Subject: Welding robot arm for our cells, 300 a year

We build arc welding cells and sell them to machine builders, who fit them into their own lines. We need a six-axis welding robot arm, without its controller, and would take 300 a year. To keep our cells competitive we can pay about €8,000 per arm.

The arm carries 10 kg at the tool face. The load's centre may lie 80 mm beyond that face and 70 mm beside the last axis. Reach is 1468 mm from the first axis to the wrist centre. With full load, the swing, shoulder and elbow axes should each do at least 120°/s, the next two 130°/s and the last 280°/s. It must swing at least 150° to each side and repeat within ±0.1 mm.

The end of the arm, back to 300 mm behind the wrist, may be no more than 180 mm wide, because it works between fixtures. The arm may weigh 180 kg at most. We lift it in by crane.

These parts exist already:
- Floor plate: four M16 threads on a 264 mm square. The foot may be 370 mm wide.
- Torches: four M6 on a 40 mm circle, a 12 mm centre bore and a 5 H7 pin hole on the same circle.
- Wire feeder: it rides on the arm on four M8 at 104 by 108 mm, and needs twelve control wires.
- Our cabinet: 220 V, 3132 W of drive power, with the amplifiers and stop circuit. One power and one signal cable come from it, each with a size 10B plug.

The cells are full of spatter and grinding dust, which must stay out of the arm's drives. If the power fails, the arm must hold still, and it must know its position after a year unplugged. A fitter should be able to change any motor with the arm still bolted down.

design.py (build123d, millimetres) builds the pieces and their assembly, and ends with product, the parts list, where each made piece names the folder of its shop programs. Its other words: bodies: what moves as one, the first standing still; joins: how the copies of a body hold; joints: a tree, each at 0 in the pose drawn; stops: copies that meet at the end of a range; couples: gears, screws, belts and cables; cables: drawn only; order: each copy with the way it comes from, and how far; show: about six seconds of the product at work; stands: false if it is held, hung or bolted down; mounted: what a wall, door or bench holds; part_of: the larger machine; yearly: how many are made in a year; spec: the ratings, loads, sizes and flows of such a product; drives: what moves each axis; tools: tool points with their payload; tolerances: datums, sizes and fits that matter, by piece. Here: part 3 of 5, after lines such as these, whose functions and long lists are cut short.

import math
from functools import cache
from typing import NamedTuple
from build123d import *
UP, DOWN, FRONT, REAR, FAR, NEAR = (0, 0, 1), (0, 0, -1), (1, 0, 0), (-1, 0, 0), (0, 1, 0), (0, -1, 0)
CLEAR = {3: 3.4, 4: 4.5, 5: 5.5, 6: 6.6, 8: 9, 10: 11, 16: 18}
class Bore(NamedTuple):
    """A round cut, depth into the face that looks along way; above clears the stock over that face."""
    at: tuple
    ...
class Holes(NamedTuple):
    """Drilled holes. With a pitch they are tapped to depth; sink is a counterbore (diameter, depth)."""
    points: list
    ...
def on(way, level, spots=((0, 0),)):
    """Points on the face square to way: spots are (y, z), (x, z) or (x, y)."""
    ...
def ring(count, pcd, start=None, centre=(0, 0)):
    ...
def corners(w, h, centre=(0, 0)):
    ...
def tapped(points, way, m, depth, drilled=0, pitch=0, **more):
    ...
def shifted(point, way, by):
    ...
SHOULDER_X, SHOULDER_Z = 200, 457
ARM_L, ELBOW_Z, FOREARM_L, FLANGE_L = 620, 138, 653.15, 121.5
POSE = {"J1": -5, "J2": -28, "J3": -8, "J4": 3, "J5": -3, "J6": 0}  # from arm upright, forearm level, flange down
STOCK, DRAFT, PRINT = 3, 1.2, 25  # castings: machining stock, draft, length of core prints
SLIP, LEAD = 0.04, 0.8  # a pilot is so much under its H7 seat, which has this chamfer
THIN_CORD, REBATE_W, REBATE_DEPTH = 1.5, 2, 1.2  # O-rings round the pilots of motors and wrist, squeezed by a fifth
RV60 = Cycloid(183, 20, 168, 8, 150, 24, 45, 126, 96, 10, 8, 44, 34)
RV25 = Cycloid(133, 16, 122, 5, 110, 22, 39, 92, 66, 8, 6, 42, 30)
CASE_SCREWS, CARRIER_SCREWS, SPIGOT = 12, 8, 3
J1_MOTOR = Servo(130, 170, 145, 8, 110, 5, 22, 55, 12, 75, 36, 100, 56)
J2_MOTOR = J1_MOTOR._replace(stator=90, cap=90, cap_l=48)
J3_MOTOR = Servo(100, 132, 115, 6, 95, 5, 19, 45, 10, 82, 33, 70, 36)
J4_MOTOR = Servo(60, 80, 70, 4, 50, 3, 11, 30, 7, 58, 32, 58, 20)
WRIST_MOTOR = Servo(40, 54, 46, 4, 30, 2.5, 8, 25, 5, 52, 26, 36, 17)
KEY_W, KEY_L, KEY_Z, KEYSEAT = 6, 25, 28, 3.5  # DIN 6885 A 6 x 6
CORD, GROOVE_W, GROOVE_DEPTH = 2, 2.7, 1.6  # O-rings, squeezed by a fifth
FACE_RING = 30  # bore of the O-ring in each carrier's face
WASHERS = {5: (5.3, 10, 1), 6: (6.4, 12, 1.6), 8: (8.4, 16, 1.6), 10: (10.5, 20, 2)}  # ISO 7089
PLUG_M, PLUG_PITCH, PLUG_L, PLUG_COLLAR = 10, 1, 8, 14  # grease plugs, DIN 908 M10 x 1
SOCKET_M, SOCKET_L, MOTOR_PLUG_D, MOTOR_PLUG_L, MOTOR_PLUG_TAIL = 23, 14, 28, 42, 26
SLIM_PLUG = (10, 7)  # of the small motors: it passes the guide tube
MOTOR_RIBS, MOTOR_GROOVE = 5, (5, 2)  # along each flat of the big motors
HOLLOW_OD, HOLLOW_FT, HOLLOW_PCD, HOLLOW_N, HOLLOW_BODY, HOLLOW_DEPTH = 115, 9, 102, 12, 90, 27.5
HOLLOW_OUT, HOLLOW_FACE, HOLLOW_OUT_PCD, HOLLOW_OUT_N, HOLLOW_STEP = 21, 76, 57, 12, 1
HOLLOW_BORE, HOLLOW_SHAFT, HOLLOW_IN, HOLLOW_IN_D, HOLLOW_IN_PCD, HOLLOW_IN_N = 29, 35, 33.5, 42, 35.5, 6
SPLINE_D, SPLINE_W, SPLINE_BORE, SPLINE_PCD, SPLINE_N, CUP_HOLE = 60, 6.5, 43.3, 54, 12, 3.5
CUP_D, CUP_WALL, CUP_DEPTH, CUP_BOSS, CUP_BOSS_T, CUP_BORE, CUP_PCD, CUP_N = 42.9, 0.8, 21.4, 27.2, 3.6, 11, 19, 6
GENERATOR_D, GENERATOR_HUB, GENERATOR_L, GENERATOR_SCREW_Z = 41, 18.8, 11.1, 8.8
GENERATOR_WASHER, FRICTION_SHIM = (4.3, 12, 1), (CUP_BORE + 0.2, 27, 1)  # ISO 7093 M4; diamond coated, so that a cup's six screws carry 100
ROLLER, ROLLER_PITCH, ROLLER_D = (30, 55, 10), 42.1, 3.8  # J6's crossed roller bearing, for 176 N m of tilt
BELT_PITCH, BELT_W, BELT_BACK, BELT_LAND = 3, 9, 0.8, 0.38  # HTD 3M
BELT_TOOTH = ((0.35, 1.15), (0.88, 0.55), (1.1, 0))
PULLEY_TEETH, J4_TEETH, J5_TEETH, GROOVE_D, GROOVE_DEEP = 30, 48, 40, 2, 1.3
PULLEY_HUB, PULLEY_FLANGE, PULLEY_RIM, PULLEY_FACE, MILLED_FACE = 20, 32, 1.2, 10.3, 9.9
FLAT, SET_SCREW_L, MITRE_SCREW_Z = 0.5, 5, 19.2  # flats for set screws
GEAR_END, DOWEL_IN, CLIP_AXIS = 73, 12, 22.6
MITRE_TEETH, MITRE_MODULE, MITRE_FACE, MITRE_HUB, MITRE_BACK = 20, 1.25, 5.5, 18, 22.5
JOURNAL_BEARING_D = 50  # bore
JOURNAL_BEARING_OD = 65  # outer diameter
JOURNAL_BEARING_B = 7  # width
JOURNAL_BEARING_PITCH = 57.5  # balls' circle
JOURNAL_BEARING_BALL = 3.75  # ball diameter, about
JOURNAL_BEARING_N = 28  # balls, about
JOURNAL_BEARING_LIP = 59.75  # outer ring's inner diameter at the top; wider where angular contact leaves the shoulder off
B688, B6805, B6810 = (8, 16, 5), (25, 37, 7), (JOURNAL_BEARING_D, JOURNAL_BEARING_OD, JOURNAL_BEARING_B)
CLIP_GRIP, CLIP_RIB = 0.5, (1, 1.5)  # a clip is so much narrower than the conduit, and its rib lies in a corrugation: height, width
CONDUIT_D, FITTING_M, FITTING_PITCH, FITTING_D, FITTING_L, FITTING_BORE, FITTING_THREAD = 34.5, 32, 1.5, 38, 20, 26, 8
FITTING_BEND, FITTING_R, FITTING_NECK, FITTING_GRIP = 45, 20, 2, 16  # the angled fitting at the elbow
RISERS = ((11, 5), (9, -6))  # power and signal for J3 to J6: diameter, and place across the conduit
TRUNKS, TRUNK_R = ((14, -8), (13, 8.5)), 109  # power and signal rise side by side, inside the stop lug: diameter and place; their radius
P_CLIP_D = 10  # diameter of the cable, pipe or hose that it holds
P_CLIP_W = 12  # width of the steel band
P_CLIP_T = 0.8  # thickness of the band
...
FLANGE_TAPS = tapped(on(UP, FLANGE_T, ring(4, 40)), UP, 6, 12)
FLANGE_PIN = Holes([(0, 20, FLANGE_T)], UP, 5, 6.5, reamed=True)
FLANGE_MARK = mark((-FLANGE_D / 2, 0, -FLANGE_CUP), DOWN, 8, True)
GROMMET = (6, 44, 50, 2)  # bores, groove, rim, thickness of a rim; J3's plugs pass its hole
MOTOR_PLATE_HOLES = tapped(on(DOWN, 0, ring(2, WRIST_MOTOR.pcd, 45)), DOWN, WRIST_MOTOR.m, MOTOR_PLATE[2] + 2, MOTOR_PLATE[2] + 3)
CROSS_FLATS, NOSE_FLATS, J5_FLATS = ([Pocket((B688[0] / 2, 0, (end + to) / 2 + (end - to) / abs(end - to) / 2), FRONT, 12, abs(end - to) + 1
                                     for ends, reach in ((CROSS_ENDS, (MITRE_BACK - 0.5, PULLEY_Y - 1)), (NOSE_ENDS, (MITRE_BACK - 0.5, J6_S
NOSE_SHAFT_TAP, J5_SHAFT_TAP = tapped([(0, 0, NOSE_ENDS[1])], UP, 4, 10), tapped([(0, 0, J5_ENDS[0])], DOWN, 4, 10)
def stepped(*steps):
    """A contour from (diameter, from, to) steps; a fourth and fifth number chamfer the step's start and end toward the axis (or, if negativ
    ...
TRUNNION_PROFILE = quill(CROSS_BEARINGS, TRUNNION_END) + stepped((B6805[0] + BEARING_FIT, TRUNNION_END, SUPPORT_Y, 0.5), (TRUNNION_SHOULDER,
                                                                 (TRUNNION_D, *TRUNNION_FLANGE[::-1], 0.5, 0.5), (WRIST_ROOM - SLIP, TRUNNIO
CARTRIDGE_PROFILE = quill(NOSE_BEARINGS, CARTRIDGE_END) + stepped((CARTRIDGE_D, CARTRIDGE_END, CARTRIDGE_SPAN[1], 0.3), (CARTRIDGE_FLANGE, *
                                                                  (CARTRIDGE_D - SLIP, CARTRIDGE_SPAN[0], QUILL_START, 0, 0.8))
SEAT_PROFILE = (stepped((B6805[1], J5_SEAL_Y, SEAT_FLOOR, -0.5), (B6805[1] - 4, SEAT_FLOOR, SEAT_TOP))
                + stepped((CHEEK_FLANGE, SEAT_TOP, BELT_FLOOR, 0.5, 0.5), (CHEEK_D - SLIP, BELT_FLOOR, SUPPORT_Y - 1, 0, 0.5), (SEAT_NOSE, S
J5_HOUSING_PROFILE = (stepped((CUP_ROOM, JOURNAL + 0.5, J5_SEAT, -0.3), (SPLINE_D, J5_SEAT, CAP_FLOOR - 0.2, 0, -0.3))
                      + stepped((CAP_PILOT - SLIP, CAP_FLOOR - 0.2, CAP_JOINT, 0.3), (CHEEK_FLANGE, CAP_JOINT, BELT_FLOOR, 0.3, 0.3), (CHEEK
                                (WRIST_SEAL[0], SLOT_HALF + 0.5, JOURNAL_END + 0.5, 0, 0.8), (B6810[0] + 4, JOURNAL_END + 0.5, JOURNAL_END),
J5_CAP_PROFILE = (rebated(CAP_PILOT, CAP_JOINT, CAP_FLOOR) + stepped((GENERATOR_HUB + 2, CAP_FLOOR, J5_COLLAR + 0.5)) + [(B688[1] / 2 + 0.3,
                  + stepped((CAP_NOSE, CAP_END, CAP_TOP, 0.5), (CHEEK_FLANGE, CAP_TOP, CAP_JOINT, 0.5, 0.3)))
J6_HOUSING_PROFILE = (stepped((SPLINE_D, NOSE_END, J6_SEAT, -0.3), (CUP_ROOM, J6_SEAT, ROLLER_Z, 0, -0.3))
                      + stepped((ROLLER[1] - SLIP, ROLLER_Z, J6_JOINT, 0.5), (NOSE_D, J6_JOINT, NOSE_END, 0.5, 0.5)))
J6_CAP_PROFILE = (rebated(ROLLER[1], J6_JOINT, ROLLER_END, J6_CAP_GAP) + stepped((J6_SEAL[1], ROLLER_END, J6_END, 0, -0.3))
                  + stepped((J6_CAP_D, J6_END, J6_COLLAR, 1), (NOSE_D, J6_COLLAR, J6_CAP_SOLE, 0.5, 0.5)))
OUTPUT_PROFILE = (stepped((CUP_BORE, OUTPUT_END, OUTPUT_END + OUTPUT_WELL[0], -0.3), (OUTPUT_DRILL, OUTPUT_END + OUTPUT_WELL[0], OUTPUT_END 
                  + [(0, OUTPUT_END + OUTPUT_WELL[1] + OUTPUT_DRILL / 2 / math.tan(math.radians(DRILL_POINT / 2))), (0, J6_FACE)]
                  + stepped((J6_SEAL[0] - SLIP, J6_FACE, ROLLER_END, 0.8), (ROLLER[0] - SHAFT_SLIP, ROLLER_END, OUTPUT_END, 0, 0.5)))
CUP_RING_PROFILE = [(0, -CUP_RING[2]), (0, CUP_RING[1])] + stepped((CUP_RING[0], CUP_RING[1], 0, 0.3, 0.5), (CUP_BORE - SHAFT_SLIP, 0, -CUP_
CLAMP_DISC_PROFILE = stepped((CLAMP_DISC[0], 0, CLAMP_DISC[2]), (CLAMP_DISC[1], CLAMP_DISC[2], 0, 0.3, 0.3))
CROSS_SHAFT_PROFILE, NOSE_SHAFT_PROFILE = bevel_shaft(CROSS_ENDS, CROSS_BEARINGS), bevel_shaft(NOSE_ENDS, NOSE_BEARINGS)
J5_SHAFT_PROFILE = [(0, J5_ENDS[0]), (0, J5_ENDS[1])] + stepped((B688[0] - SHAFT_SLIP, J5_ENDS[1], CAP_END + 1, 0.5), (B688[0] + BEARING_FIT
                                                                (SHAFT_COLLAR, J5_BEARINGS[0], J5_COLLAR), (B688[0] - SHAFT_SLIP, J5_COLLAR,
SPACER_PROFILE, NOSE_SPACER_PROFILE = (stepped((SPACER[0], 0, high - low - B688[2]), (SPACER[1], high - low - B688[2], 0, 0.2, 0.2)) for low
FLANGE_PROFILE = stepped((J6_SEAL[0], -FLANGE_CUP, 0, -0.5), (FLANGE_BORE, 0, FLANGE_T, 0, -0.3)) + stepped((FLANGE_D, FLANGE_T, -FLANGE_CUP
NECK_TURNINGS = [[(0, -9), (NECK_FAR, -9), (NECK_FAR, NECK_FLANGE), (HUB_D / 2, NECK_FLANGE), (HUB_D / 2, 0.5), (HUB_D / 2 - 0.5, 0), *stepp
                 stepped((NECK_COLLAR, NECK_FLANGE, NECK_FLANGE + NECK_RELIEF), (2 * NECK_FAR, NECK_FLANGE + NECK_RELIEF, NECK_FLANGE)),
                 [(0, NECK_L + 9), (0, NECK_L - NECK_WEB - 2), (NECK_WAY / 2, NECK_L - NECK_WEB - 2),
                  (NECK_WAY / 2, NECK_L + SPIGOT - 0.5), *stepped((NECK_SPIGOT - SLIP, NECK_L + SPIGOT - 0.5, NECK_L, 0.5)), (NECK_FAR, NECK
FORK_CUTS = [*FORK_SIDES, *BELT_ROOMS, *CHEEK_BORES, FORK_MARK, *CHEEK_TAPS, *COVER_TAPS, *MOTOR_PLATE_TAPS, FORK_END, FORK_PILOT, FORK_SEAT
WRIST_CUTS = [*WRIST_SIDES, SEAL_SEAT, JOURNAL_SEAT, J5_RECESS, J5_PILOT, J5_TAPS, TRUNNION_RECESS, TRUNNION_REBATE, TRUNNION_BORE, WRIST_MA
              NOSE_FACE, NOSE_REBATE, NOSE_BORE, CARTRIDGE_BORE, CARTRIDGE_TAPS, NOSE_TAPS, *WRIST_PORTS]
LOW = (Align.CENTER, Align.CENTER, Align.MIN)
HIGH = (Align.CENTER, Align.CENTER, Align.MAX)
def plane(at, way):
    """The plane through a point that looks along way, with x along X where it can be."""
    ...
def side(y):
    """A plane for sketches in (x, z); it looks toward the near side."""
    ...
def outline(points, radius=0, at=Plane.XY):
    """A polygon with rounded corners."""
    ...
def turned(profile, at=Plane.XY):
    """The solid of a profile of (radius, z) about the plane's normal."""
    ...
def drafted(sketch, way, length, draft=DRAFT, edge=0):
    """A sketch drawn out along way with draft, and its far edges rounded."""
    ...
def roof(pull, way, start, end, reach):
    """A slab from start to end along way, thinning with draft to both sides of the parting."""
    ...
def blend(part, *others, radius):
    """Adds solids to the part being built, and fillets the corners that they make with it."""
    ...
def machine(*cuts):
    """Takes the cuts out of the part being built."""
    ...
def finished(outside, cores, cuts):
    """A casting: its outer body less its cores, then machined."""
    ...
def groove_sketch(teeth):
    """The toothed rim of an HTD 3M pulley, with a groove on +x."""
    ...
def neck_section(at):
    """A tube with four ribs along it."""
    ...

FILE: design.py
@cache
def neck_outside():
    rim, collar = HUB_D / 2 + STOCK, NECK_COLLAR / 2 - 0.5
    with BuildPart() as neck:
        extrude(neck_section(Plane.XY), amount=NECK_L + 2 * STOCK)
        add(turned([(0, -2 * STOCK), (rim, -2 * STOCK), (rim, NECK_FLANGE + STOCK), (collar, NECK_FLANGE + STOCK + 1), (NECK_D / 2 - 1, NECK_FLANGE + 18), (0, NECK_FLANGE + 18)]))
        add(roof(FAR, UP, -STOCK - 1, NECK_L + STOCK + 1, HUB_D), mode=Mode.INTERSECT)
    return neck.part


@cache
def neck_cores():
    bore, way, web = NECK_BORE / 2, NECK_WAY / 2 - 2.5, NECK_L - NECK_WEB
    return [turned([(0, -PRINT), (bore - 1, -PRINT), (bore - 1, 6), (bore, 9), (bore, web - 4), (bore - 4, web), (way, web), (way, NECK_L + PRINT), (0, NECK_L + PRINT)])]


def make_neck():
    with BuildPart() as neck:
        add(neck_outside())
        add(neck_cores(), mode=Mode.SUBTRACT)
        add([turned(profile) for profile in NECK_TURNINGS], mode=Mode.SUBTRACT)
        machine(NECK_HOLES, NECK_FRONT_TAPS, *NECK_DOWELS)
    return neck.part


def stadium(radius, at):
    """The fork's side outline, about both its centres."""
    with BuildSketch(mode=Mode.PRIVATE) as sketch:
        with Locations((-FORK_L / 2, 0)):
            SlotCenterToCenter(FORK_L, 2 * radius)
    return at * sketch.sketch


@cache
def fork_outside():
    slot = outline(corners(-2 * SLOT_X, 2 * SLOT_HALF), 8)
    with BuildPart(mode=Mode.PRIVATE) as stub:
        extrude(neck_section(plane((FORK_REAR - 2 * STOCK, 0, 0), FRONT)), amount=FORK_R + 4 * STOCK)
        add(roof(UP, FRONT, FORK_REAR - STOCK - 1, 0, FORK_WIDTH), mode=Mode.INTERSECT)
    with BuildPart() as fork:
        extrude(stadium(FORK_R, side(0)), amount=FORK_WIDTH / 2, both=True)
        add(roof(UP, FAR, -FORK_HALF - STOCK - 1, FORK_HALF + STOCK + 1, FORK_R + 1), mode=Mode.INTERSECT)
        add([drafted(slot, way, FORK_R + 1, -DRAFT) for way in (UP, DOWN)], mode=Mode.SUBTRACT)
        add(stub.part)
    return fork.part


@cache
def fork_cores():
    rear, front, high = FORK_REAR + FORK_WEB + 2, SLOT_X - FORK_WALL, MOTOR_WINDOW[2]
    with BuildPart() as core:
        extrude(stadium(FORK_R - FORK_WALL, side(0)), amount=BELT_FLOOR - 8, both=True)
        with Locations(((rear + front) / 2, 0, 0)):
            Box(front - rear, FORK_WIDTH, FORK_WIDTH, mode=Mode.INTERSECT)
        fillet(core.faces().filter_by(Axis.Y).edges() + core.faces().sort_by(Axis.X)[-1].edges().filter_by(Axis.Y), 5)
        extrude(outline(corners(MOTOR_WINDOW[1] - MOTOR_WINDOW[0], high, (sum(MOTOR_WINDOW[:2]) / 2, 0)), 6, side(0)), amount=FORK_HALF + STOCK + PRINT, both=True)
        with Locations(plane((rear + 1, 0, 0), REAR)):
            Cylinder(NECK_SPIGOT / 2 - STOCK, FORK_WEB + 3 + STOCK + PRINT, align=LOW)
        with Locations(plane((front - 6, 0, 0), FRONT)):
            Cylinder(DRIVER_WAY / 2, 6 + FORK_WALL + PRINT, align=LOW)
    return [core.part]


def make_fork():
    return finished(fork_outside(), fork_cores(), FORK_CUTS)


def crowned(rim, lip, crown, height):
    """A dome over the fork's outline, toward -y: upright to the lip, then an arc up to a flat crown."""
    with BuildSketch(Plane.XY, mode=Mode.PRIVATE) as half:
        with BuildLine():
            Polyline((0, -height), (0, STOCK), (rim + 0.15, STOCK), (rim - 0.15, -lip))
            Line((0, -height), (crown, -height))
            TangentArc((crown, -height), (rim - 0.15, -lip), tangent=(1, 0))
        make_face()
        fillet(half.vertices().sort_by_distance((rim, -lip))[0], 4)
    with BuildPart(mode=Mode.PRIVATE) as dome:
        revolve(Rot(0, -90, 0) * half.sketch, axis=Axis.Y, revolution_arc=180)
        extrude(dome.faces().filter_by(Axis.X), amount=FORK_L / 2, dir=REAR)
        mirror(about=Plane.YZ.offset(-FORK_L / 2))
    return dome.part


@cache
def fork_cover_outside():
    """y = 0 is its joint face."""
    return crowned(FORK_R, COVER_LIP, COVER_CROWN, COVER_H)


@cache
def fork_cover_cores():
    return [crowned(COVER_ROOM_R, COVER_LIP + 2, COVER_CROWN - 1, COVER_H - COVER_WALL)]


def make_fork_cover():
    return finished(fork_cover_outside(), fork_cover_cores(), [COVER_SOLE, COVER_RELIEF, COVER_RECESS, *COVER_NOTCHES, COVER_HOLES])


def make_fork_gasket():
    with BuildPart() as gasket:
        with BuildSketch():
            add(stadium(FORK_R - 0.5, Plane.XY))
            add(stadium(BELT_ROOM_R + 0.5, Plane.XY), mode=Mode.SUBTRACT)
            with Locations(*COVER_SPOTS):
                Circle(CLEAR[4] / 2, mode=Mode.SUBTRACT)
        extrude(amount=GASKET)
    return gasket.part


def make_motor_plate():
    """The motor is screwed to z = 0; the slots let it slide to tighten the belt."""
    with BuildPart() as plate:
        with BuildSketch():
            RectangleRounded(*MOTOR_PLATE[:2], 4)
            Circle(WRIST_MOTOR.pilot / 2 + 0.15, mode=Mode.SUBTRACT)
            with Locations(*MOTOR_PLATE_SPOTS):
                SlotCenterToCenter(4, CLEAR[4], mode=Mode.SUBTRACT)
        extrude(amount=MOTOR_PLATE[2])
        machine(MOTOR_PLATE_HOLES)
    return plate.part


# ---------------------------------------------------------------- wrist
@cache
def wrist_outside():
    with BuildPart(mode=Mode.PRIVATE) as nose:
        Cylinder(NOSE_D / 2, FLANGE_L, align=HIGH)
        add(roof(FRONT, UP, -NOSE_END - STOCK - 1, 0, NOSE_D), mode=Mode.INTERSECT)
    with BuildPart() as body:
        Cylinder(WRIST_D / 2, FORK_WIDTH, rotation=(90, 0, 0))
        blend(body, nose.part, radius=4)
        add(roof(FRONT, FAR, -WRIST_HALF - STOCK - 1, WRIST_HALF + STOCK + 1, NOSE_D), mode=Mode.INTERSECT)
    return body.part


@cache
def wrist_cores():
    """The gear room with the nose's bore, and the seat of the journal bearing."""
    floor, mouth = WRIST_WEB - J5_FACE + STOCK, CARTRIDGE_SPAN[0] + STOCK
    seats = ((WRIST_ROOM, (0, floor, 0), FAR, WRIST_HALF - floor), (SPLINE_D, (0, 0, -mouth), DOWN, NOSE_END - mouth), (B6810[1], (0, -JOURNAL - STOCK, 0), NEAR, WRIST_HALF - JOURNAL - STOCK))
    plugs = []
    for d, start, way, length in seats:
        with BuildPart(mode=Mode.PRIVATE) as plug:
            Cylinder(d / 2 - STOCK, length + PRINT, align=LOW)
            fillet(plug.faces().sort_by(Axis.Z)[0].edges(), STOCK)
        plugs.append(plane(start, way) * plug.part)
    with BuildPart() as core:
        Cylinder(CARTRIDGE_D / 2 - STOCK, NOSE_END, align=HIGH)
        add(plugs[:2])
    return [core.part, plugs[2]]

def make_wrist_body():
    return finished(wrist_outside(), wrist_cores(), WRIST_CUTS)


def make_trunnion():
    with BuildPart() as trunnion:
        add(turned(TRUNNION_PROFILE))
        machine(TRUNNION_HOLES)
    return trunnion.part


def make_cartridge():
    with BuildPart() as cartridge:
        add(turned(CARTRIDGE_PROFILE))
        machine(CARTRIDGE_HOLES)
    return cartridge.part


def make_bearing_seat():
    with BuildPart() as seat:
        add(turned(SEAT_PROFILE))
        machine(SEAT_HOLES)
    return seat.part


def make_bevel_shaft():
    with BuildPart() as shaft:
        add(turned(CROSS_SHAFT_PROFILE))
        machine(*CROSS_FLATS)
    return shaft.part


def make_nose_shaft():
    with BuildPart() as shaft:
        add(turned(NOSE_SHAFT_PROFILE))
        machine(*NOSE_FLATS, NOSE_SHAFT_TAP)
    return shaft.part


def make_bearing_spacer():
    return turned(SPACER_PROFILE)


def make_nose_spacer():
    return turned(NOSE_SPACER_PROFILE)


def make_j5_housing():
    """It holds J5's circular spline in the near cheek; the wrist's bearing and seal run on its outside."""
    with BuildPart() as housing:
        add(turned(J5_HOUSING_PROFILE))
        machine(J5_HOUSING_HOLES, J5_SPLINE_TAPS)
    return housing.part


def make_j5_cap():
    """It shuts J5's housing, and its two bearings carry the input shaft."""
    with BuildPart() as cap:
        add(turned(J5_CAP_PROFILE))
        machine(CAP_HOLES)
    return cap.part


def make_j5_shaft():
    with BuildPart() as shaft:
        add(turned(J5_SHAFT_PROFILE))
        machine(*J5_FLATS, J5_SHAFT_TAP)
    return shaft.part


def make_j5_pulley():
    """z = 0 is its toothed end, whose cup reaches over the cap's nose."""
    with BuildPart() as pulley:
        extrude(Rot(0, 0, J5_GROOVE_TURN) * groove_sketch(J5_TEETH), amount=MILLED_FACE)
        Cylinder(J5_PULLEY_HUB / 2, J5_PULLEY_L, align=LOW)
        machine(Bore((0, 0, 0), DOWN, CAP_NOSE + 2, J5_PULLEY_CUP), Bore((0, 0, J5_PULLEY_L), UP, B688[0], J5_PULLEY_L, lead=0.3), J5_PULLEY_TAP)
    return pulley.part


def make_cup_ring():
    with BuildPart() as washer:
        add(turned(CUP_RING_PROFILE))
        machine(CUP_RING_HOLES)
    return washer.part


def make_j6_housing():
    with BuildPart() as housing:
        add(turned(J6_HOUSING_PROFILE))
        machine(J6_HOUSING_HOLES, J6_SPLINE_TAPS)
    return housing.part


def make_j6_bearing_cap():
    with BuildPart() as cap:
        add(turned(J6_CAP_PROFILE))
        machine(J6_CAP_HOLES, J6_MARK)
    return cap.part


def make_clamp_disc():
    with BuildPart() as disc:
        add(turned(CLAMP_DISC_PROFILE))
        machine(CLAMP_DISC_HOLES, CLAMP_DISC_DOWELS)
    return disc.part


def make_output_hub():
    """It turns in J6's crossed roller bearing, between the cup and the tool flange."""
    with BuildPart() as hub:
        add(turned(OUTPUT_PROFILE))
        machine(OUTPUT_CUP_TAPS, OUTPUT_DOWELS, OUTPUT_TAPS)
    return hub.part


def make_tool_flange():
    with BuildPart() as flange:
        add(turned(FLANGE_PROFILE))
        machine(FLANGE_HOLES, FLANGE_TAPS, FLANGE_PIN, FLANGE_MARK)
    return flange.part


def make_battery_board():
    with BuildPart() as board:
        with BuildSketch():
            RectangleRounded(*BOARD, 2)
            with Locations(*corners(*BOARD_PITCH)):
                Circle(1.6, mode=Mode.SUBTRACT)
            with Locations(CELL), Locations(*CELL_HOLES):
                Circle(CELL_HOLE_D / 2, mode=Mode.SUBTRACT)
        extrude(amount=BOARD_T)
    return board.part


# ---------------------------------------------------------------- bought: reducers
def rim_groove(d, z):
    """The room of an O-ring's groove round a pilot."""
    return turned([(d / 2 - GROOVE_DEPTH, z - GROOVE_W / 2), (d / 2 + 1, z - GROOVE_W / 2), (d / 2 + 1, z + GROOVE_W / 2), (d / 2 - GROOVE_DEPTH, z + GROOVE_W / 2)])


def bought_taps(spots, z, way, m, depth):
    return Holes(on(way, z, spots), way, m, depth)


def carrier_taps(unit):
    return bought_taps(ring(CARRIER_SCREWS, unit.out_pcd), unit.out, UP, unit.out_m, 1.9 * unit.out_m)


def make_cycloid_case(unit):
    collar = unit.flange / 2
    with BuildPart() as case:
        add(turned(stepped((unit.face + 0.4, -unit.back, -collar), (unit.face + 8.4, -collar, collar), (unit.face + 0.4, collar, unit.out - 5))
                   + stepped((unit.pilot - SLIP, unit.out - 5, unit.flange, 1), (unit.od, unit.flange, 0, 0.5, 0.5), (unit.pilot - SLIP, 0, -unit.back, 0, 1))))
        add(rim_groove(unit.pilot, -6), mode=Mode.SUBTRACT)
        machine(Holes(on(UP, unit.flange, ring(CASE_SCREWS, unit.pcd)), UP, CLEAR[unit.m], unit.flange))
    return case.part


def make_cycloid_carrier(unit):
    collar, step = unit.flange / 2 - 0.2, 62 - unit.stack
    with BuildPart() as carrier:
        add(turned(stepped((unit.hub + 2, -unit.back, step + 1), (18, step + 1, unit.out))
                   + stepped((unit.face - SLIP, unit.out, collar, 0.5), (unit.face + 8, collar, -collar), (unit.face - SLIP, -collar, -unit.back))))
        machine(carrier_taps(unit), Holes([(unit.out_pcd / 2, 0, unit.out)], UP, unit.dowel, DOWEL_IN),
                Bore((0, 0, unit.out), UP, FACE_RING + CORD + GROOVE_W, GROOVE_DEPTH, island=FACE_RING + CORD - GROOVE_W))
    return carrier.part


def make_input_gear(unit, motor):
    """In the motor's coordinates. Its teeth, which drive the reducer's planets, are not drawn."""
    with BuildPart() as gear:
        add(turned(stepped((motor.shaft + SLIP, 10, motor.shaft_l, -0.5), (CLEAR[6], motor.shaft_l, GEAR_END)) + stepped((16, GEAR_END, 62, 0.5), (unit.hub, 62, 10, 1, 1))))
        with Locations((0, 0, 10)):
            Box(motor.shaft / 2 + KEY_W - KEYSEAT + 0.3, KEY_W + SLIP, motor.shaft_l - 10, align=(Align.MIN, Align.CENTER, Align.MIN), mode=Mode.SUBTRACT)
    return gear.part


def make_key():
    with BuildPart() as key:
        with BuildSketch(Plane.YZ):
            SlotOverall(KEY_L, KEY_W, rotation=90)
        extrude(amount=KEY_W)
    return key.part


HOLLOW_OUT_TAPS = bought_taps(ring(HOLLOW_OUT_N, HOLLOW_OUT_PCD), HOLLOW_OUT, UP, 4, 6)
HOLLOW_IN_TAPS = bought_taps(ring(HOLLOW_IN_N, HOLLOW_IN_PCD), -HOLLOW_IN, DOWN, 3, 4.5)


def make_hollow_housing():
    with BuildPart() as case:
        add(turned(stepped((HOLLOW_SHAFT + 0.4, -HOLLOW_DEPTH, 2), (HOLLOW_FACE + 0.4, 2, HOLLOW_OUT - HOLLOW_STEP))
                   + stepped((HOLLOW_BODY - SLIP, HOLLOW_OUT - HOLLOW_STEP, HOLLOW_FT, 0.8), (HOLLOW_OD, HOLLOW_FT, 0), (HOLLOW_BODY - SLIP, 0, -HOLLOW_DEPTH, 0, 0.8))))
        machine(Holes(on(UP, HOLLOW_FT, ring(HOLLOW_N, HOLLOW_PCD)), UP, CLEAR[4], HOLLOW_FT))
    return case.part


def make_hollow_output():
    with BuildPart() as disc:
        add(turned(stepped((HOLLOW_SHAFT + 0.4, 2.2, HOLLOW_OUT), (HOLLOW_FACE - SLIP, HOLLOW_OUT, 2.2, 0.5))))
        machine(HOLLOW_OUT_TAPS)
    return disc.part


def make_hollow_input():
    with BuildPart() as shaft:
        add(turned(stepped((HOLLOW_BORE, -HOLLOW_IN, HOLLOW_OUT + 1), (HOLLOW_SHAFT, HOLLOW_OUT + 1, -HOLLOW_DEPTH - 0.2), (HOLLOW_IN_D - SLIP, -HOLLOW_DEPTH - 0.2, -HOLLOW_IN, 0, 0.3))))
        machine(HOLLOW_IN_TAPS)
    return shaft.part


def make_circular_spline():
    """Its fine teeth, and the cup's, are drawn as smooth faces."""
    with BuildPart() as spline:
        add(turned(stepped((SPLINE_BORE, 0, SPLINE_W), (SPLINE_D - SHAFT_SLIP, SPLINE_W, 0, 0.6, 0.6))))
        machine(Holes(on(UP, SPLINE_W, ring(SPLINE_N, SPLINE_PCD, 0)), UP, CUP_HOLE, SPLINE_W))
    return spline.part


def make_flexspline():
    boss, floor = CUP_BOSS_T - CUP_DEPTH, 0.3 - CUP_DEPTH
    with BuildPart() as cup:
        add(turned(stepped((CUP_BORE, -CUP_DEPTH, boss), (CUP_BOSS, boss, floor + CUP_WALL), (CUP_D - 2 * CUP_WALL, floor + CUP_WALL, SPLINE_W, 1.5),
                           (CUP_D, SPLINE_W, floor, 0, 2), (CUP_BOSS, floor, -CUP_DEPTH))))
        machine(Holes(on(UP, boss, ring(CUP_N, CUP_PCD, 0)), UP, CUP_HOLE, CUP_BOSS_T))
    return cup.part


GENERATOR_TAPS = [tapped([shifted((0, 0, GENERATOR_SCREW_Z), way, GENERATOR_HUB / 2)], way, 3, (GENERATOR_HUB - B688[0]) / 2) for way in (FRONT, NEAR)]


def make_wave_generator():
    """An end screw draws it against a shoulder; of its two set screws, the one on +x bears on the shaft's flat."""
    with BuildPart() as cam:
        add(turned(stepped((B688[0], 0, GENERATOR_L, 0, -0.3), (GENERATOR_HUB, GENERATOR_L, SPLINE_W - 0.3), (GENERATOR_D, SPLINE_W - 0.3, 0, 0, 0.3))))
        for tap in GENERATOR_TAPS:
            with Locations(plane((0, 0, GENERATOR_SCREW_Z), tap.way)):
                Cylinder(tap.d / 2, GENERATOR_HUB, align=LOW, mode=Mode.SUBTRACT)
    return cam.part


def make_friction_shim():
    with BuildPart() as shim:
        add(make_sleeve(FRICTION_SHIM))
        with PolarLocations(CUP_PCD / 2, CUP_N):
            Hole(CUP_HOLE / 2)
    return shim.part


def flat(start, length, d):
    """The room of a flat on +x of a shaft."""
    return Pos(d / 2 - FLAT, 0, start) * Box(d, d, length, align=(Align.MIN, Align.CENTER, Align.MIN), mode=Mode.PRIVATE)


# ---------------------------------------------------------------- bought: motors
def motor_spots(motor):
    return ring(2 if motor is WRIST_MOTOR else 4, motor.pcd, 45)


def motor_section(motor, z, ribbed=False):
    """The square frame, with a channel down each corner for the screws; the big ones are ribbed."""
    channel = 0.75 * motor.m + 1.3
    with BuildSketch(Plane.XY.offset(z), mode=Mode.PRIVATE) as section:
        Rectangle(motor.w, motor.w)
        Circle(motor.corner / 2 - 1, mode=Mode.INTERSECT)
        with PolarLocations(motor.pcd / 2 + motor.w / 4, 4, 45):
            SlotCenterToCenter(motor.w / 2, 2 * channel, mode=Mode.SUBTRACT)
        if ribbed:
            with PolarLocations(motor.w / 2, 4), GridLocations(0, motor.w / 8, 1, MOTOR_RIBS - 1):
                Rectangle(2 * MOTOR_GROOVE[1], MOTOR_GROOVE[0], mode=Mode.SUBTRACT)
    return section.sketch


def socket_place(motor, power):
    """Where the power or the encoder socket stands on the motor."""
    back = motor.stator + motor.brake
    return (motor.w / 2, 0, motor.brake / 2 - back) if power else (motor.cap / 2 - 2, 0, -back - motor.cap_l + min(15, motor.cap_l / 2))


def motor_socket(motor, power):
    """Big motors have keyed round sockets, small ones a latched block."""
    with BuildPart(mode=Mode.PRIVATE) as socket:
        with Locations(plane(socket_place(motor, power), FRONT)):
            if motor.w >= 100:
                Cylinder(SOCKET_M / 2, SOCKET_L, align=LOW)
                Box(SOCKET_M + 4, SOCKET_M + 4, 6)
            else:
                with Locations((0, 0, -1)):
                    Box(*SLIM_PLUG, 8, align=LOW)
    return socket.part


def make_stator(motor):
    with BuildPart() as stator:
        with BuildSketch():
            Rectangle(motor.w, motor.w)
            Circle(motor.corner / 2, mode=Mode.INTERSECT)
            with Locations(*motor_spots(motor)):
                Circle(CLEAR[motor.m] / 2, mode=Mode.SUBTRACT)
        extrude(amount=-motor.flange)
        extrude(motor_section(motor, -motor.flange, motor.w >= 100), amount=motor.flange - motor.stator)
        add(turned([(0, 0), *stepped((motor.pilot - SLIP, 0, motor.pilot_l, 0, 0.3)), (0, motor.pilot_l)]))
        add(turned([(0, 9), *stepped((motor.shaft + 0.4, 9, -motor.flange), (0.55 * motor.w + 1, -motor.flange, -motor.stator)), (0, -motor.stator)]), mode=Mode.SUBTRACT)
    return stator.part


def make_brake(motor):
    start, end = -motor.stator, -motor.stator - motor.brake
    with BuildPart() as brake:
        extrude(motor_section(motor, start), amount=-motor.brake)
        add(motor_socket(motor, True))
        add(turned([(0, start), *stepped((motor.shaft + 0.4, start, start - 6), (0.6 * motor.w + 1, start - 6, start - 10.4), (motor.shaft + 0.4, start - 10.4, end)), (0, end)]), mode=Mode.SUBTRACT)
    return brake.part


def make_encoder(motor):
    start = -motor.stator - motor.brake
    with BuildPart() as encoder:
        with Locations((0, 0, start)):
            Cylinder(motor.cap / 2, motor.cap_l, align=HIGH)
        fillet(encoder.edges().sort_by(Axis.Z)[0], 2.5)
        add(motor_socket(motor, False))
        if motor.w >= 100:  # heads of the cap's screws
            add([make_screw(4, 2).moved(plane((*spot, start - motor.cap_l), DOWN).location) for spot in ring(4, motor.cap - 14)])
        with Locations((0, 0, start)):
            Cylinder(motor.cap / 2 - 5, motor.cap_l - 3, align=HIGH, mode=Mode.SUBTRACT)
    return encoder.part


def end_tap(motor):
    return bought_taps([(0, 0)], motor.shaft_l, UP, 6, 16)


def make_rotor(motor):
    """Shaft, magnets, brake disc and encoder disc."""
    brake, code = -motor.stator - 6.2, -motor.stator - motor.brake - 6
    with BuildPart() as rotor:
        add(turned([(0, motor.shaft_l), *stepped((motor.shaft, motor.shaft_l, -motor.flange - 0.2, 0.5), (0.55 * motor.w, -motor.flange - 0.2, 0.2 - motor.stator), (motor.shaft, 0.2 - motor.stator, brake),
                                                 (0.6 * motor.w, brake, brake - 4), (motor.shaft, brake - 4, code), (motor.cap - 14, code, code - 1.5)), (0, code - 1.5)]))
        if motor.w >= 100:
            add(Pos(motor.shaft / 2 - KEYSEAT, 0, KEY_Z) * make_key(), mode=Mode.SUBTRACT)
            machine(end_tap(motor))
        else:
            add(flat(motor.pilot_l + 0.5, motor.shaft_l, motor.shaft), mode=Mode.SUBTRACT)
    return rotor.part


def make_motor_plug():
    """An angled plug: z = 0 is its coupling nut's mouth, and the lead leaves toward +y."""
    with BuildPart() as plug:
        add(turned([(SOCKET_M / 2, 0), *stepped((MOTOR_PLUG_D, 0, 14, 0.5, 1), (MOTOR_PLUG_D - 5, 14, MOTOR_PLUG_L)), (0, MOTOR_PLUG_L), (0, SOCKET_L - 4), (SOCKET_M / 2, SOCKET_L - 4)]))
        with Locations((0, 0, MOTOR_PLUG_L)):
            Sphere(MOTOR_PLUG_D / 2 - 1.5)
        add(turned([(0, 0), *stepped((MOTOR_PLUG_D - 7, 0, MOTOR_PLUG_TAIL - 10), (MOTOR_PLUG_D - 5, MOTOR_PLUG_TAIL - 10, MOTOR_PLUG_TAIL, 0, 2)), (0, MOTOR_PLUG_TAIL)], plane((0, 0, MOTOR_PLUG_L), FAR)))
    return plug.part


# ---------------------------------------------------------------- bought: belts, pulleys, gears, bearings, seals
def make_pulley(bore):
    """30 teeth, flanged; z = 0 is the hub's end."""
    teeth = PULLEY_HUB_L + PULLEY_RIM
    with BuildPart() as pulley:
        Cylinder(PULLEY_HUB / 2, PULLEY_HUB_L, align=LOW)
        with Locations((0, 0, PULLEY_HUB_L), (0, 0, teeth + PULLEY_FACE)):
            Cylinder(PULLEY_FLANGE / 2, PULLEY_RIM, align=LOW)
        extrude(Pos(0, 0, teeth) * groove_sketch(PULLEY_TEETH), amount=PULLEY_FACE)
        Hole(bore / 2 + 0.01)
        with Locations(plane((0, 0, PULLEY_SCREW_Z), FRONT)):
            Cylinder(2, PULLEY_HUB, align=LOW, mode=Mode.SUBTRACT)
    return pulley.part


def make_set_screw(m):
    """Its tip is on z = 0."""
    with BuildPart() as screw:
        add(turned([(0, 0), *stepped((m, 0, SET_SCREW_L, 0.15 * m)), (0, SET_SCREW_L)]))
        with BuildSketch(Plane.XY.offset(SET_SCREW_L)):
            RegularPolygon(m / 4, 6, major_radius=False)
        extrude(amount=-2, mode=Mode.SUBTRACT)
    return screw.part


def belt_layout(centres, teeth):
    """Radii, slant and length of the straight runs from a 30-tooth pulley at the origin to another on +x."""
    r1, r2 = (n * BELT_PITCH / (2 * math.pi) for n in (PULLEY_TEETH, teeth))
    slant = math.asin((r1 - r2) / centres)
    return r1, r2, slant, centres * math.cos(slant)


def belt_count(centres, teeth):
    r1, r2, slant, run = belt_layout(centres, teeth)
    return round((2 * run + r1 * (math.pi + 2 * slant) + r2 * (math.pi - 2 * slant)) / BELT_PITCH)


def belt_turns(centres, teeth):
    """How far each of the two pulleys is turned, so that the belt's teeth lie in its grooves."""
    _, r2, slant, run = belt_layout(centres, teeth)
    return Rot(0, 0, 90 - math.degrees(slant) - 180 / PULLEY_TEETH), Rot(0, 0, 90 - math.degrees(slant + (BELT_PITCH / 2 - run % BELT_PITCH) / r2))


def make_belt(centres, teeth):
    r1, r2, a, run = belt_layout(centres, teeth)
    wrap = r2 * (math.pi - 2 * a)

    def point(s, h):
        if s < run:
            return (r1 + h) * math.sin(a) + s * math.cos(a), (r1 + h) * math.cos(a) - s * math.sin(a)
        if s < run + wrap:
            t = math.pi / 2 - a - (s - run) / r2
            return centres + (r2 + h) * math.cos(t), (r2 + h) * math.sin(t)
        if s < 2 * run + wrap:
            return centres + (r2 + h) * math.sin(a) - (s - run - wrap) * math.cos(a), -(r2 + h) * math.cos(a) - (s - run - wrap) * math.sin(a)
        t = a - math.pi / 2 - (s - 2 * run - wrap) / r1
        return (r1 + h) * math.cos(t), (r1 + h) * math.sin(t)

    tooth = [(-u, h) for u, h in BELT_TOOTH[::-1]] + list(BELT_TOOTH)
    inside = [point((k + 0.5) * BELT_PITCH + u, -BELT_LAND - h) for k in range(belt_count(centres, teeth)) for u, h in tooth]
    (x1, y1), (x2, y2) = point(0, BELT_BACK), point(run, BELT_BACK)
    with BuildPart() as belt:
        with BuildLine() as back:
            Line((x1, y1), (x2, y2))
            ThreePointArc((x2, y2), (centres + r2 + BELT_BACK, 0), (x2, -y2))
            Line((x2, -y2), (x1, -y1))
            ThreePointArc((x1, -y1), (-r1 - BELT_BACK, 0), (x1, y1))
        extrude(Pos(0, 0, -BELT_W / 2) * Face(back.wire(), [Wire.make_polygon(inside)]), amount=BELT_W, dir=UP)
    return belt.part


def make_mitre_gear():
    """The apex of its pitch cone is the origin, and a tooth lies on +x."""
    cone = MITRE_TEETH * MITRE_MODULE / math.sqrt(2)
    involute = lambda r: math.tan(t := math.acos(cone * math.cos(math.radians(20)) / r)) - t
    half = lambda h: (cone + h) * ((math.pi * MITRE_MODULE / 4 - 0.06) / cone + involute(cone) - involute(cone + max(h, -0.8 * MITRE_MODULE)))
    spot = lambda along, up: ((along + up) * math.sqrt(0.5), (along - up) * math.sqrt(0.5))
    flank = [(h * MITRE_MODULE, half(h * MITRE_MODULE)) for h in (-1.5, -0.8, -0.4, 0, 0.5, 0.95)]
    toe, root = 1 - MITRE_FACE / cone, -1.25 * MITRE_MODULE
    ends = [Face(Wire.make_polygon([(k * spot(cone, h)[0], k * w, k * spot(cone, h)[1]) for h, w in flank + [(h, -w) for h, w in flank[::-1]]])) for k in (toe + 0.005, 0.995)]
    front, heel = spot(toe * cone, toe * root), spot(cone, root)
    with BuildPart() as gear:
        add(turned([(B688[0] / 2 + 0.01, CROSS_ENDS[0]), (front[0] - 1, CROSS_ENDS[0]), front, heel, (MITRE_HUB / 2, heel[1] + heel[0] - MITRE_HUB / 2), (MITRE_HUB / 2, MITRE_BACK), (B688[0] / 2 + 0.01, MITRE_BACK)]))
        tooth = loft(ends, mode=Mode.PRIVATE)
        with PolarLocations(0, MITRE_TEETH):
            add(tooth)
        with Locations(plane((0, 0, MITRE_SCREW_Z), FRONT)):
            Cylinder(2, MITRE_HUB, align=LOW, mode=Mode.SUBTRACT)
    return gear.part


def make_inner_ring(size):
    bore, outside, width = size
    return turned(stepped((bore, 0, width), (bore + 0.32 * (outside - bore), width, 0)))


def make_outer_ring(size):
    bore, outside, width = size
    return turned(stepped((bore + 0.32 * (outside - bore) + 0.4, 0, width), (outside, width, 0, 0.3, 0.3)))


def journal_bearing_helper(bore, outer, lip):  # a ring with the balls' groove; lip is the diameter next to the balls at the top
    with BuildPart() as ring:
        with BuildSketch(Plane.XZ):
            with Locations(((bore + outer) / 4, JOURNAL_BEARING_B / 2)):
                Rectangle((outer - bore) / 2, JOURNAL_BEARING_B)
            chamfer(vertices(), JOURNAL_BEARING_B * 0.04)
            with Locations((JOURNAL_BEARING_PITCH / 2, JOURNAL_BEARING_B / 2)):
                Circle(JOURNAL_BEARING_BALL * 0.52, mode=Mode.SUBTRACT)
                Rectangle(lip - JOURNAL_BEARING_PITCH, JOURNAL_BEARING_B / 2, align=(Align.CENTER, Align.MIN), mode=Mode.SUBTRACT)
        revolve(axis=Axis.Z)
    return ring.part


def make_journal_bearing_outer_ring():
    return journal_bearing_helper(JOURNAL_BEARING_PITCH + JOURNAL_BEARING_BALL * 0.6, JOURNAL_BEARING_OD, JOURNAL_BEARING_LIP)


def make_journal_bearing_inner_ring():
    return journal_bearing_helper(JOURNAL_BEARING_D, JOURNAL_BEARING_PITCH - JOURNAL_BEARING_BALL * 0.6, JOURNAL_BEARING_PITCH + JOURNAL_BEARING_BALL * 0.6)


def make_journal_bearing_balls():
    with BuildPart() as balls:
        with BuildSketch(Plane.XZ):  # the cage, open towards the bottom
            with Locations((JOURNAL_BEARING_PITCH / 2, JOURNAL_BEARING_B / 2 + JOURNAL_BEARING_BALL * 0.2)):
                Rectangle(JOURNAL_BEARING_BALL * 0.35, JOURNAL_BEARING_BALL * 0.8)
        revolve(axis=Axis.Z)
        with Locations((0, 0, JOURNAL_BEARING_B / 2)):
            with PolarLocations(JOURNAL_BEARING_PITCH / 2, JOURNAL_BEARING_N):
                Sphere(JOURNAL_BEARING_BALL / 2)
    return balls.part


def roller_track(d):
    """The side of a crossed roller bearing's ring that faces the other; the rollers are drawn as one ridge."""
    half, middle = ROLLER_D * math.sqrt(0.5), ROLLER[2] / 2
    return [(d / 2, 0), (d / 2, middle - half), (d / 2 + half, middle), (d / 2, middle + half), (d / 2, ROLLER[2])]


def make_roller_inner_ring():
    return turned(roller_track(ROLLER_PITCH - 0.2) + stepped((ROLLER[0], ROLLER[2], 0, -0.5, -0.5)))


def make_roller_outer_ring():
    return turned(roller_track(ROLLER_PITCH + 0.2) + stepped((ROLLER[1], ROLLER[2], 0, 0.5, 0.5)))


def make_snap_ring():
    with BuildPart() as snap:
        add(turned(stepped((RING_D - 2 * RING_W, 0, RING_T), (RING_D, RING_T, 0))))
        Box(RING_D, 4, 2 * RING_T + 1, align=(Align.MIN, Align.CENTER, Align.CENTER), mode=Mode.SUBTRACT)
    return snap.part


def make_o_ring(pilot):
    with BuildPart() as cord:
        Torus(pilot / 2 - GROOVE_DEPTH + CORD / 2, CORD / 2)
    return cord.part


def make_face_ring(bore, cord=THIN_CORD):
    with BuildPart() as seal:
        Torus((bore + cord) / 2, cord / 2)
    return seal.part

def make_lip_seal(size):
    """Its open side is on z = 0."""
    shaft, outside, width, k = size[0] / 2, size[1] / 2, size[2], size[2] / 10
    return turned([(outside, 0), (outside, width), (shaft + k, width), (shaft + k, 5 * k), (shaft - 0.3, 3 * k), (shaft + k, 1.5 * k), (shaft + 3 * k, 1.5 * k), (shaft + 3 * k, 8 * k),
                   (outside - 2 * k, 8 * k), (outside - 2 * k, 0)])


def make_sleeve(size):
    bore, outside, length = size
    return turned(stepped((bore, 0, length), (outside, length, 0)))


def make_buffer():
    bore, outside, length = BUFFER
    return turned(stepped((bore - GROMMET_GRIP, 0, length), (outside, length, 0, 1, 1)))


# ---------------------------------------------------------------- bought: fasteners and fittings
HEADS = {3: (5.5, 2.5), 4: (7, 3), 5: (8.5, 4), 6: (10, 5), 8: (13, 6), 10: (16, 8), 16: (24, 14)}  # ISO 4762: head, key


def make_screw(m, length, button=False):
    """ISO 4762, or ISO 7380 with a button head."""
    head, key = (1.9 * m, 0.625 * m) if button else HEADS[m]
    high = 0.55 * m if button else m
    top = [(head / 2, 0.08 * m), (0.45 * head, 0.22 * m), (0.33 * head, 0.43 * m), (0.4 * m, high)] if button else [(head / 2, 0.9 * m), (head / 2 - 0.1 * m, m)]
    with BuildPart() as screw:
        add(turned([(0, -length), *stepped((m, -length, 0, 0.1 * m)), (head / 2, 0), *top, (0, high)]))
        with BuildSketch(Plane.XY.offset(high)):
            RegularPolygon(key / 2, 6, major_radius=False)
        extrude(amount=-0.55 * high, mode=Mode.SUBTRACT)
    return screw.part


def make_washer(m):
    bore, outside, thickness = WASHERS[m]
    return turned(stepped((bore, 0, thickness), (outside, thickness, 0)))


def make_pad_plug():
    """It shuts a thread of the feeder pad until a feeder is fitted; z = 0 is its top."""
    m = PAD_TAPS.d
    with BuildPart() as plug:
        add(turned([(0, -m), *stepped((m, -m, 0, 0.6)), (0, 0)]))
        with BuildSketch():
            RegularPolygon(m / 4, 6, major_radius=False)
        extrude(amount=-3, mode=Mode.SUBTRACT)
    return plug.part


def make_dowel(d, length):
    return turned([(0, 0), *stepped((d, 0, length, 0.4, 0.4)), (0, length)])


def make_grease_plug():
    with BuildPart() as plug:
        add(turned([(0, -PLUG_L), *stepped((PLUG_M, -PLUG_L, 0, 0.7), (PLUG_COLLAR, 0, 3, 0, 0.4)), (0, 3)]))
        with BuildSketch(Plane.XY.offset(3)):
            RegularPolygon(2.5, 6, major_radius=False)
        extrude(amount=-5, mode=Mode.SUBTRACT)
    return plug.part


def make_eye_bolt():
    wire = (EYE_RING[1] - EYE_RING[0]) / 2
    with BuildPart() as bolt:
        add(turned([(0, -EYE_L), *stepped((EYE_M, -EYE_L, 0, 1), (EYE_COLLAR, 0, 4.5)), (wire / 4, 10), (0, 10)]))
        with Locations(side(0).location * Pos(0, EYE_H - EYE_RING[1] / 2)):
            Torus((EYE_RING[1] - wire) / 2, wire / 2)
    return bolt.part


def make_conduit_fitting():
    return turned(stepped((FITTING_BORE, -FITTING_THREAD, 4), (CONDUIT_D + 0.5, 4, FITTING_L), (FITTING_D, FITTING_L, 0, 0.8), (FITTING_M, 0, -FITTING_THREAD, 0, 0.8)))


def make_angled_fitting():
    """It bends toward +x, and swivels on its threaded end."""
    with BuildPart() as fitting:
        add(turned(stepped((FITTING_BORE, -FITTING_THREAD, FITTING_NECK), (FITTING_D, FITTING_NECK, 0), (FITTING_M, 0, -FITTING_THREAD, 0, 0.8))))
        revolve(fitting.faces().sort_by(Axis.Z)[-1], Axis((FITTING_R, 0, FITTING_NECK), FAR), FITTING_BEND)
        add(round_fitting(FITTING_BEND) * turned(stepped((FITTING_BORE, 0, 2), (CONDUIT_D + 0.5, 2, FITTING_GRIP), (FITTING_D, FITTING_GRIP, 0, 0.8))))
    return fitting.part


def round_fitting(angle):
    """A place on the angled fitting's centre line, so far round its bend."""
    return Pos(FITTING_R, 0, FITTING_NECK) * Rot(0, angle, 0) * Pos(-FITTING_R, 0, 0)


def make_edge_trim(length):
    """A U section along x; the sheet lies on z = 0 and ends on y = 0."""
    with BuildPart() as trim:
        with BuildSketch(Plane.YZ):
            with Locations(((TRIM_DEPTH - TRIM_WALL) / 2, ARM_LID_T / 2)):
                RectangleRounded(TRIM_DEPTH + TRIM_WALL, ARM_LID_T + 2 * TRIM_WALL, TRIM_WALL)
            with Locations((TRIM_DEPTH, ARM_LID_T / 2)):
                Rectangle(2 * TRIM_DEPTH, ARM_LID_T - 0.2, mode=Mode.SUBTRACT)
        extrude(amount=length / 2, both=True)
    return trim.part


def make_conduit_clip():
    """It grips the conduit, which runs along y; one screw holds the clip."""
    bore, half, axis = (CONDUIT_D - CLIP_GRIP) / 2, 8, plane((0, 0, CLIP_AXIS), FAR)
    with BuildPart() as clip:
        with BuildSketch(Plane.XZ):
            with Locations((0, CLIP_AXIS)):
                Circle(CONDUIT_D / 2 + 2.5)
            Rectangle(24, CLIP_AXIS, align=(Align.CENTER, Align.MIN))
            Rectangle(2 * CONDUIT_D, CLIP_AXIS + 9, align=(Align.CENTER, Align.MIN), mode=Mode.INTERSECT)
        extrude(amount=half, both=True)
        add(turned([(0, -half), *stepped((2 * bore, -half, half - CLIP_RIB[1]), (2 * (bore - CLIP_RIB[0]), half - CLIP_RIB[1], half)), (0, half)], axis), mode=Mode.SUBTRACT)
        machine(Holes([(0, 0, 2)], UP, CLEAR[5], 3, sink=(10.5, 0), above=CLIP_AXIS))
    return clip.part


def make_p_clip_band():
    r, b = P_CLIP_D / 2 + P_CLIP_LINER + P_CLIP_T / 2, P_CLIP_BEND + P_CLIP_T / 2  # to the middle of the band: the loop, the upper leg's bend
    zl, zu = r + P_CLIP_T / 2, 1.5 * P_CLIP_T + 0.2
    fall = math.asin((zl - zu - b) / (r + b))
    xb = (r + b) * math.cos(fall)
    deg = math.degrees(fall)
    with BuildPart() as band:
        with BuildLine(Plane.XZ) as path:
            Line((P_CLIP_END, P_CLIP_T / 2), (0, P_CLIP_T / 2))
            CenterArc((0, zl), r, -90, -270 - deg)
            CenterArc((xb, zu + b), b, 180 - deg, 90 + deg)
            Line((xb, zu), (P_CLIP_END, zu))
        with BuildSketch(Plane(origin=(P_CLIP_END, 0, P_CLIP_T / 2), x_dir=(0, 1, 0), z_dir=(-1, 0, 0))):
            Rectangle(P_CLIP_W, P_CLIP_T)
        sweep(path=path.line)
        with Locations((P_CLIP_HX, 0)):
            Cylinder(P_CLIP_HOLE / 2, 10, mode=Mode.SUBTRACT)
        fillet(band.edges().filter_by(Axis.Z).group_by(Axis.X)[-1], 0.4 * P_CLIP_W)  # the legs' rounded ends
    return band.part


def make_p_clip_liner():
    r = P_CLIP_D / 2 + P_CLIP_LINER  # the band's inside
    zl = r + P_CLIP_T
    with BuildPart() as liner:
        with BuildSketch(Plane.YZ) as channel:  # a channel that grips the band's edges
            with Locations((0, (P_CLIP_T + P_CLIP_LINER - 0.8) / 2)):
                Rectangle(P_CLIP_WIDE, P_CLIP_T + P_CLIP_LINER + 0.8)
            with Locations((0, P_CLIP_T / 2)):
                Rectangle(P_CLIP_W + 0.1, P_CLIP_T + 0.1, mode=Mode.SUBTRACT)
            with Locations((0, -0.5)):
                Rectangle(P_CLIP_W - 4, 1.2, mode=Mode.SUBTRACT)
        extrude(amount=P_CLIP_RUN)
        revolve(channel.sketch, axis=Axis((0, 0, zl), (0, 1, 0)), revolution_arc=P_CLIP_ARC)
        split(bisect_by=Plane.XY)  # the screw presses the lips flat on the face below
    return liner.part


def make_grommet():
    """Split, so that it closes round J3's leads."""
    bore, groove, rim, lip = GROMMET
    with BuildPart() as grommet:
        add(turned([(0, -lip), (0, SHEET + lip), *stepped((groove + 2, SHEET + lip, SHEET, 1.5), (groove, SHEET, 0), (rim, 0, -lip, 0, 0.8))]))
        with Locations(*[(y, z - REAR_MID) for y, z in REAR_GLANDS]):
            Hole(bore / 2)
    return grommet.part


def make_round_grommet(d, length, cables, rim=3 * GROMMET_RIM):
    """It grips cables, given as (diameter, spot), in a wall's hole; z = 0 is under its rim."""
    with BuildPart() as grommet:
        add(turned([(0, -length), *stepped((d + GROMMET_GRIP, -length, 0, 1), (d + rim, 0, GROMMET_RIM)), (0, GROMMET_RIM)]))
        for across, spot in cables:
            with Locations(spot):
                Hole(across / 2)
    return grommet.part


def make_trunk_grommet():
    return make_round_grommet(HARNESS_D, HOOD_FLOOR, [(d, (x, -TRUNK_R - HARNESS[1])) for d, x in TRUNKS])


def make_riser_grommet():
    """It grips both risers in the threaded end of a conduit fitting."""
    return make_round_grommet(FITTING_BORE, FITTING_THREAD, [(d, (across, 0)) for d, across in RISERS], 2 * GROMMET_RIM)


def make_neck_grommet():
    """It closes round the wrist's leads and goes in from the fork's side; they twist between it and the elbow's P-clip."""
    return make_round_grommet(NECK_WAY, NECK_WEB, [(WRIST_LEAD_D, spot) for spot in corners(2 * SPREAD, 2 * SPREAD)])


def make_fork_plug():
    with BuildPart() as plug:
        add(turned([(0, 0), *stepped((DRIVER_WAY - 8, 0, -FORK_WALL), (DRIVER_WAY + 2 * GROMMET_GRIP, -FORK_WALL, 0, 1), (DRIVER_WAY + 4, 0, GROMMET_RIM, 0, 1.5)), (0, GROMMET_RIM)]))
    return plug.part


def make_lead_grommet():
    """It grips the four leads of J1 and J2 in the hood's window."""
    with BuildPart() as grommet:
        for grow, length in ((GROMMET_GRIP, -HOOD_WALL), (2 * GROMMET_RIM, GROMMET_RIM)):
            with BuildSketch():
                SlotOverall(HOOD_WINDOW.h + grow, HOOD_WINDOW.w + grow, rotation=90)
            extrude(amount=length)
        for d, z in LEADS:
            with Locations((0, HOOD_WINDOW.at[2] - z)):
                Hole(d / 2)
    return grommet.part


def make_twin_clamp(size):
    """Both halves, drawn closed."""
    with BuildPart() as clamp:
        Box(size.w, size.length, size.h, align=LOW)
        chamfer(clamp.edges().filter_by(Axis.Y), 1.5)
        with Locations(*[(0, y) for y in size.screws]):
            Hole(CLEAR[5] / 2)
        for d, x in zip(size.cables, (-size.pitch / 2, size.pitch / 2)):
            with Locations(plane((x, 0, size.h / 2), FAR)):
                Hole((d - GROMMET_GRIP) / 2)
    return clamp.part


def make_panel_socket():
    """A size 10B bulkhead housing with its insert and the two pegs for the plug's lever."""
    with BuildPart() as socket:
        with BuildSketch():
            RectangleRounded(*SOCKET_FLANGE, 4)
            with Locations(*corners(*SOCKET_PITCH)):
                Circle(CLEAR[4] / 2, mode=Mode.SUBTRACT)
        extrude(amount=4)
        with BuildSketch():
            RectangleRounded(SOCKET_FLANGE[0], SOCKET_CUT[1] + 7, 4)
        extrude(amount=28)
        with Locations((0, 0, 20)):
            Cylinder(3, SOCKET_CUT[1] + 17, rotation=(90, 0, 0))
        with BuildSketch(Plane.XY.offset(28)):
            RectangleRounded(*SOCKET_CUT, 2)
        extrude(amount=-12, mode=Mode.SUBTRACT)
        with BuildSketch(Plane.XY.offset(-PLATE_T - 10)):
            RectangleRounded(SOCKET_CUT[0] - 2, SOCKET_CUT[1] - 2, 2)
        extrude(amount=PLATE_T + 10)
        with Locations((0, 0, 16)):
            with GridLocations(4.6, 7.5, 6, 7):
                Cylinder(0.8, 8, align=LOW)
    return socket.part


def make_standoff():
    with BuildPart() as standoff:
        with BuildSketch():
            RegularPolygon(2.75, 6, major_radius=False)
            Circle(1.5, mode=Mode.SUBTRACT)
        extrude(amount=STANDOFF)
    return standoff.part


def make_earth_lug():
    """A toothed ring terminal; the wire leaves toward +y."""
    with BuildPart() as lug:
        with BuildSketch():
            Circle(4)
            Rectangle(4, LUG_L, align=(Align.CENTER, Align.MIN))
        extrude(amount=LUG_T)
        with Locations(plane((0, LUG_L, 2), NEAR)):
            Cylinder(1.9, 6, align=LOW)
        Hole(2.15)
    return lug.part


def make_user_box():
    """The junction box for the user's twelve wires, with an M12 socket at its back."""
    w, h, length = USER_BOX
    with BuildPart() as box:
        Box(w, h, length, align=LOW)
        chamfer(box.edges().filter_by(Axis.Z), 1.5)
        with BuildSketch():
            SlotOverall(h + 24, 14, rotation=90)
            with Locations((0, 30), (0, -30)):
                Circle(CLEAR[4] / 2, mode=Mode.SUBTRACT)
        extrude(amount=4)
        Box(w - 6, h - 6, length - 3, align=LOW, mode=Mode.SUBTRACT)
        with Locations(plane((-w / 2, 0, length - 20), REAR)):
            Cylinder(6, 13, align=LOW)
    return box.part


# ---------------------------------------------------------------- where the links and units stand
BASE = Location()
TURRET = Rot(0, 0, POSE["J1"])
ARM = TURRET * Pos(SHOULDER_X, 0, SHOULDER_Z) * Rot(0, POSE["J2"], 0)
ELBOW = ARM * Pos(0, 0, ARM_L) * Rot(0, POSE["J3"], 0)
FORE = ELBOW * Pos(FOREARM_L, 0, ELBOW_Z) * Rot(POSE["J4"], 0, 0)
WRIST = FORE * Rot(0, POSE["J5"], 0)
TOOL = WRIST * Rot(0, 0, POSE["J6"])


def at(link, point, way=UP, x=None):
    """A place on a link, with its z along way."""
    return link * (Plane(point, x_dir=x, z_dir=way) if x else plane(point, way)).location


# Each cycloidal unit's case is on the link with the motor, its carrier on the other.
CASES = [at(TURRET, (0, 0, J1_SEAT), DOWN, REAR), at(TURRET, (SHOULDER_X, J2_SEAT, SHOULDER_Z), NEAR, REAR), at(ELBOW, (0, J3_SEAT, 0), NEAR, REAR)]
CARRIERS = [at(BASE, (0, 0, J1_SEAT), DOWN, FRONT), at(ARM, (0, J2_SEAT, 0), NEAR, REAR), at(ARM, (0, J3_SEAT, ARM_L), NEAR, REAR)]
UNITS = [RV60, RV60, RV25]
MOTORS = [J1_MOTOR, J2_MOTOR, J3_MOTOR, J4_MOTOR, WRIST_MOTOR, WRIST_MOTOR]
MOTOR_AT = [*(case * Pos(0, 0, -unit.stack) for case, unit in zip(CASES, UNITS)), at(ELBOW, J4_MOTOR_AT, FRONT, FAR),
            at(FORE, (J5_MOTOR_X, -BELT_FLOOR, 0), NEAR, REAR), at(FORE, (J6_MOTOR_X, BELT_FLOOR, 0), FAR, REAR)]
PLUG_TURNS = [(30, 50), (-90, -90), (90, 90)]  # which way the leads leave the power and the encoder plug
J4_UNIT, J4_OUT = at(ELBOW, (J4_SEAT, *J4_AXIS), FRONT), at(FORE, (J4_SEAT - FOREARM_L, 0, 0), FRONT)
HUB_AT, NECK_AT = J4_OUT * Pos(0, 0, HOLLOW_OUT), at(FORE, (NECK_X, 0, 0), FRONT)
J4_BELT_AT = at(ELBOW, (J4_BELT_X, *J4_MOTOR_AT[1:]), FRONT, (0, -J4_MOTOR_AT[1], -J4_RISE))
J5_BELT_AT = at(FORE, (J5_MOTOR_X, -BELT_Y, 0), NEAR)
J4_TURNS, J5_TURNS = belt_turns(J4_CENTRES, J4_TEETH), belt_turns(-J5_MOTOR_X, J5_TEETH)
J4_DRIVE, J4_INPUT = J4_BELT_AT * Pos(0, 0, J4_MOTOR_AT[0] - J4_BELT_X) * J4_TURNS[0], J4_BELT_AT * Pos(J4_CENTRES, 0, J4_SEAT - J4_BELT_X) * J4_TURNS[1]
J4_PULLEY_AT = J4_INPUT * Pos(0, 0, J4_PULLEY_CUP - HOLLOW_IN - J4_PULLEY_L)
GUARD_AT, CLIP_AT = at(ELBOW, (J4_MOTOR_AT[0] + MOUNT_T, 0, 0), FRONT), at(ELBOW, P_CLIP_AT, NEAR, DOWN)
# The wrist's turned pieces all have their z = 0 at the wrist centre.
J5_AT, J5_OUT, J6_OUT = at(FORE, (0, 0, 0), NEAR), at(WRIST, (0, 0, 0), NEAR), at(TOOL, (0, 0, 0), DOWN)
TRUNNION_AT, NOSE_AT, SUPPORT_AT = at(WRIST, (0, 0, 0), FAR), at(WRIST, (0, 0, 0), DOWN), at(FORE, (0, 0, 0), FAR)
SHAFT_AT = [SUPPORT_AT, NOSE_AT * Rot(0, 0, 180 / MITRE_TEETH + POSE["J5"]), J5_AT * J5_TURNS[1] * Rot(0, 0, -J5_GROOVE_TURN)]  # cross shaft, nose shaft, J5's shaft
SHAFT_BEARINGS = [CROSS_BEARINGS, NOSE_BEARINGS, J5_BEARINGS]
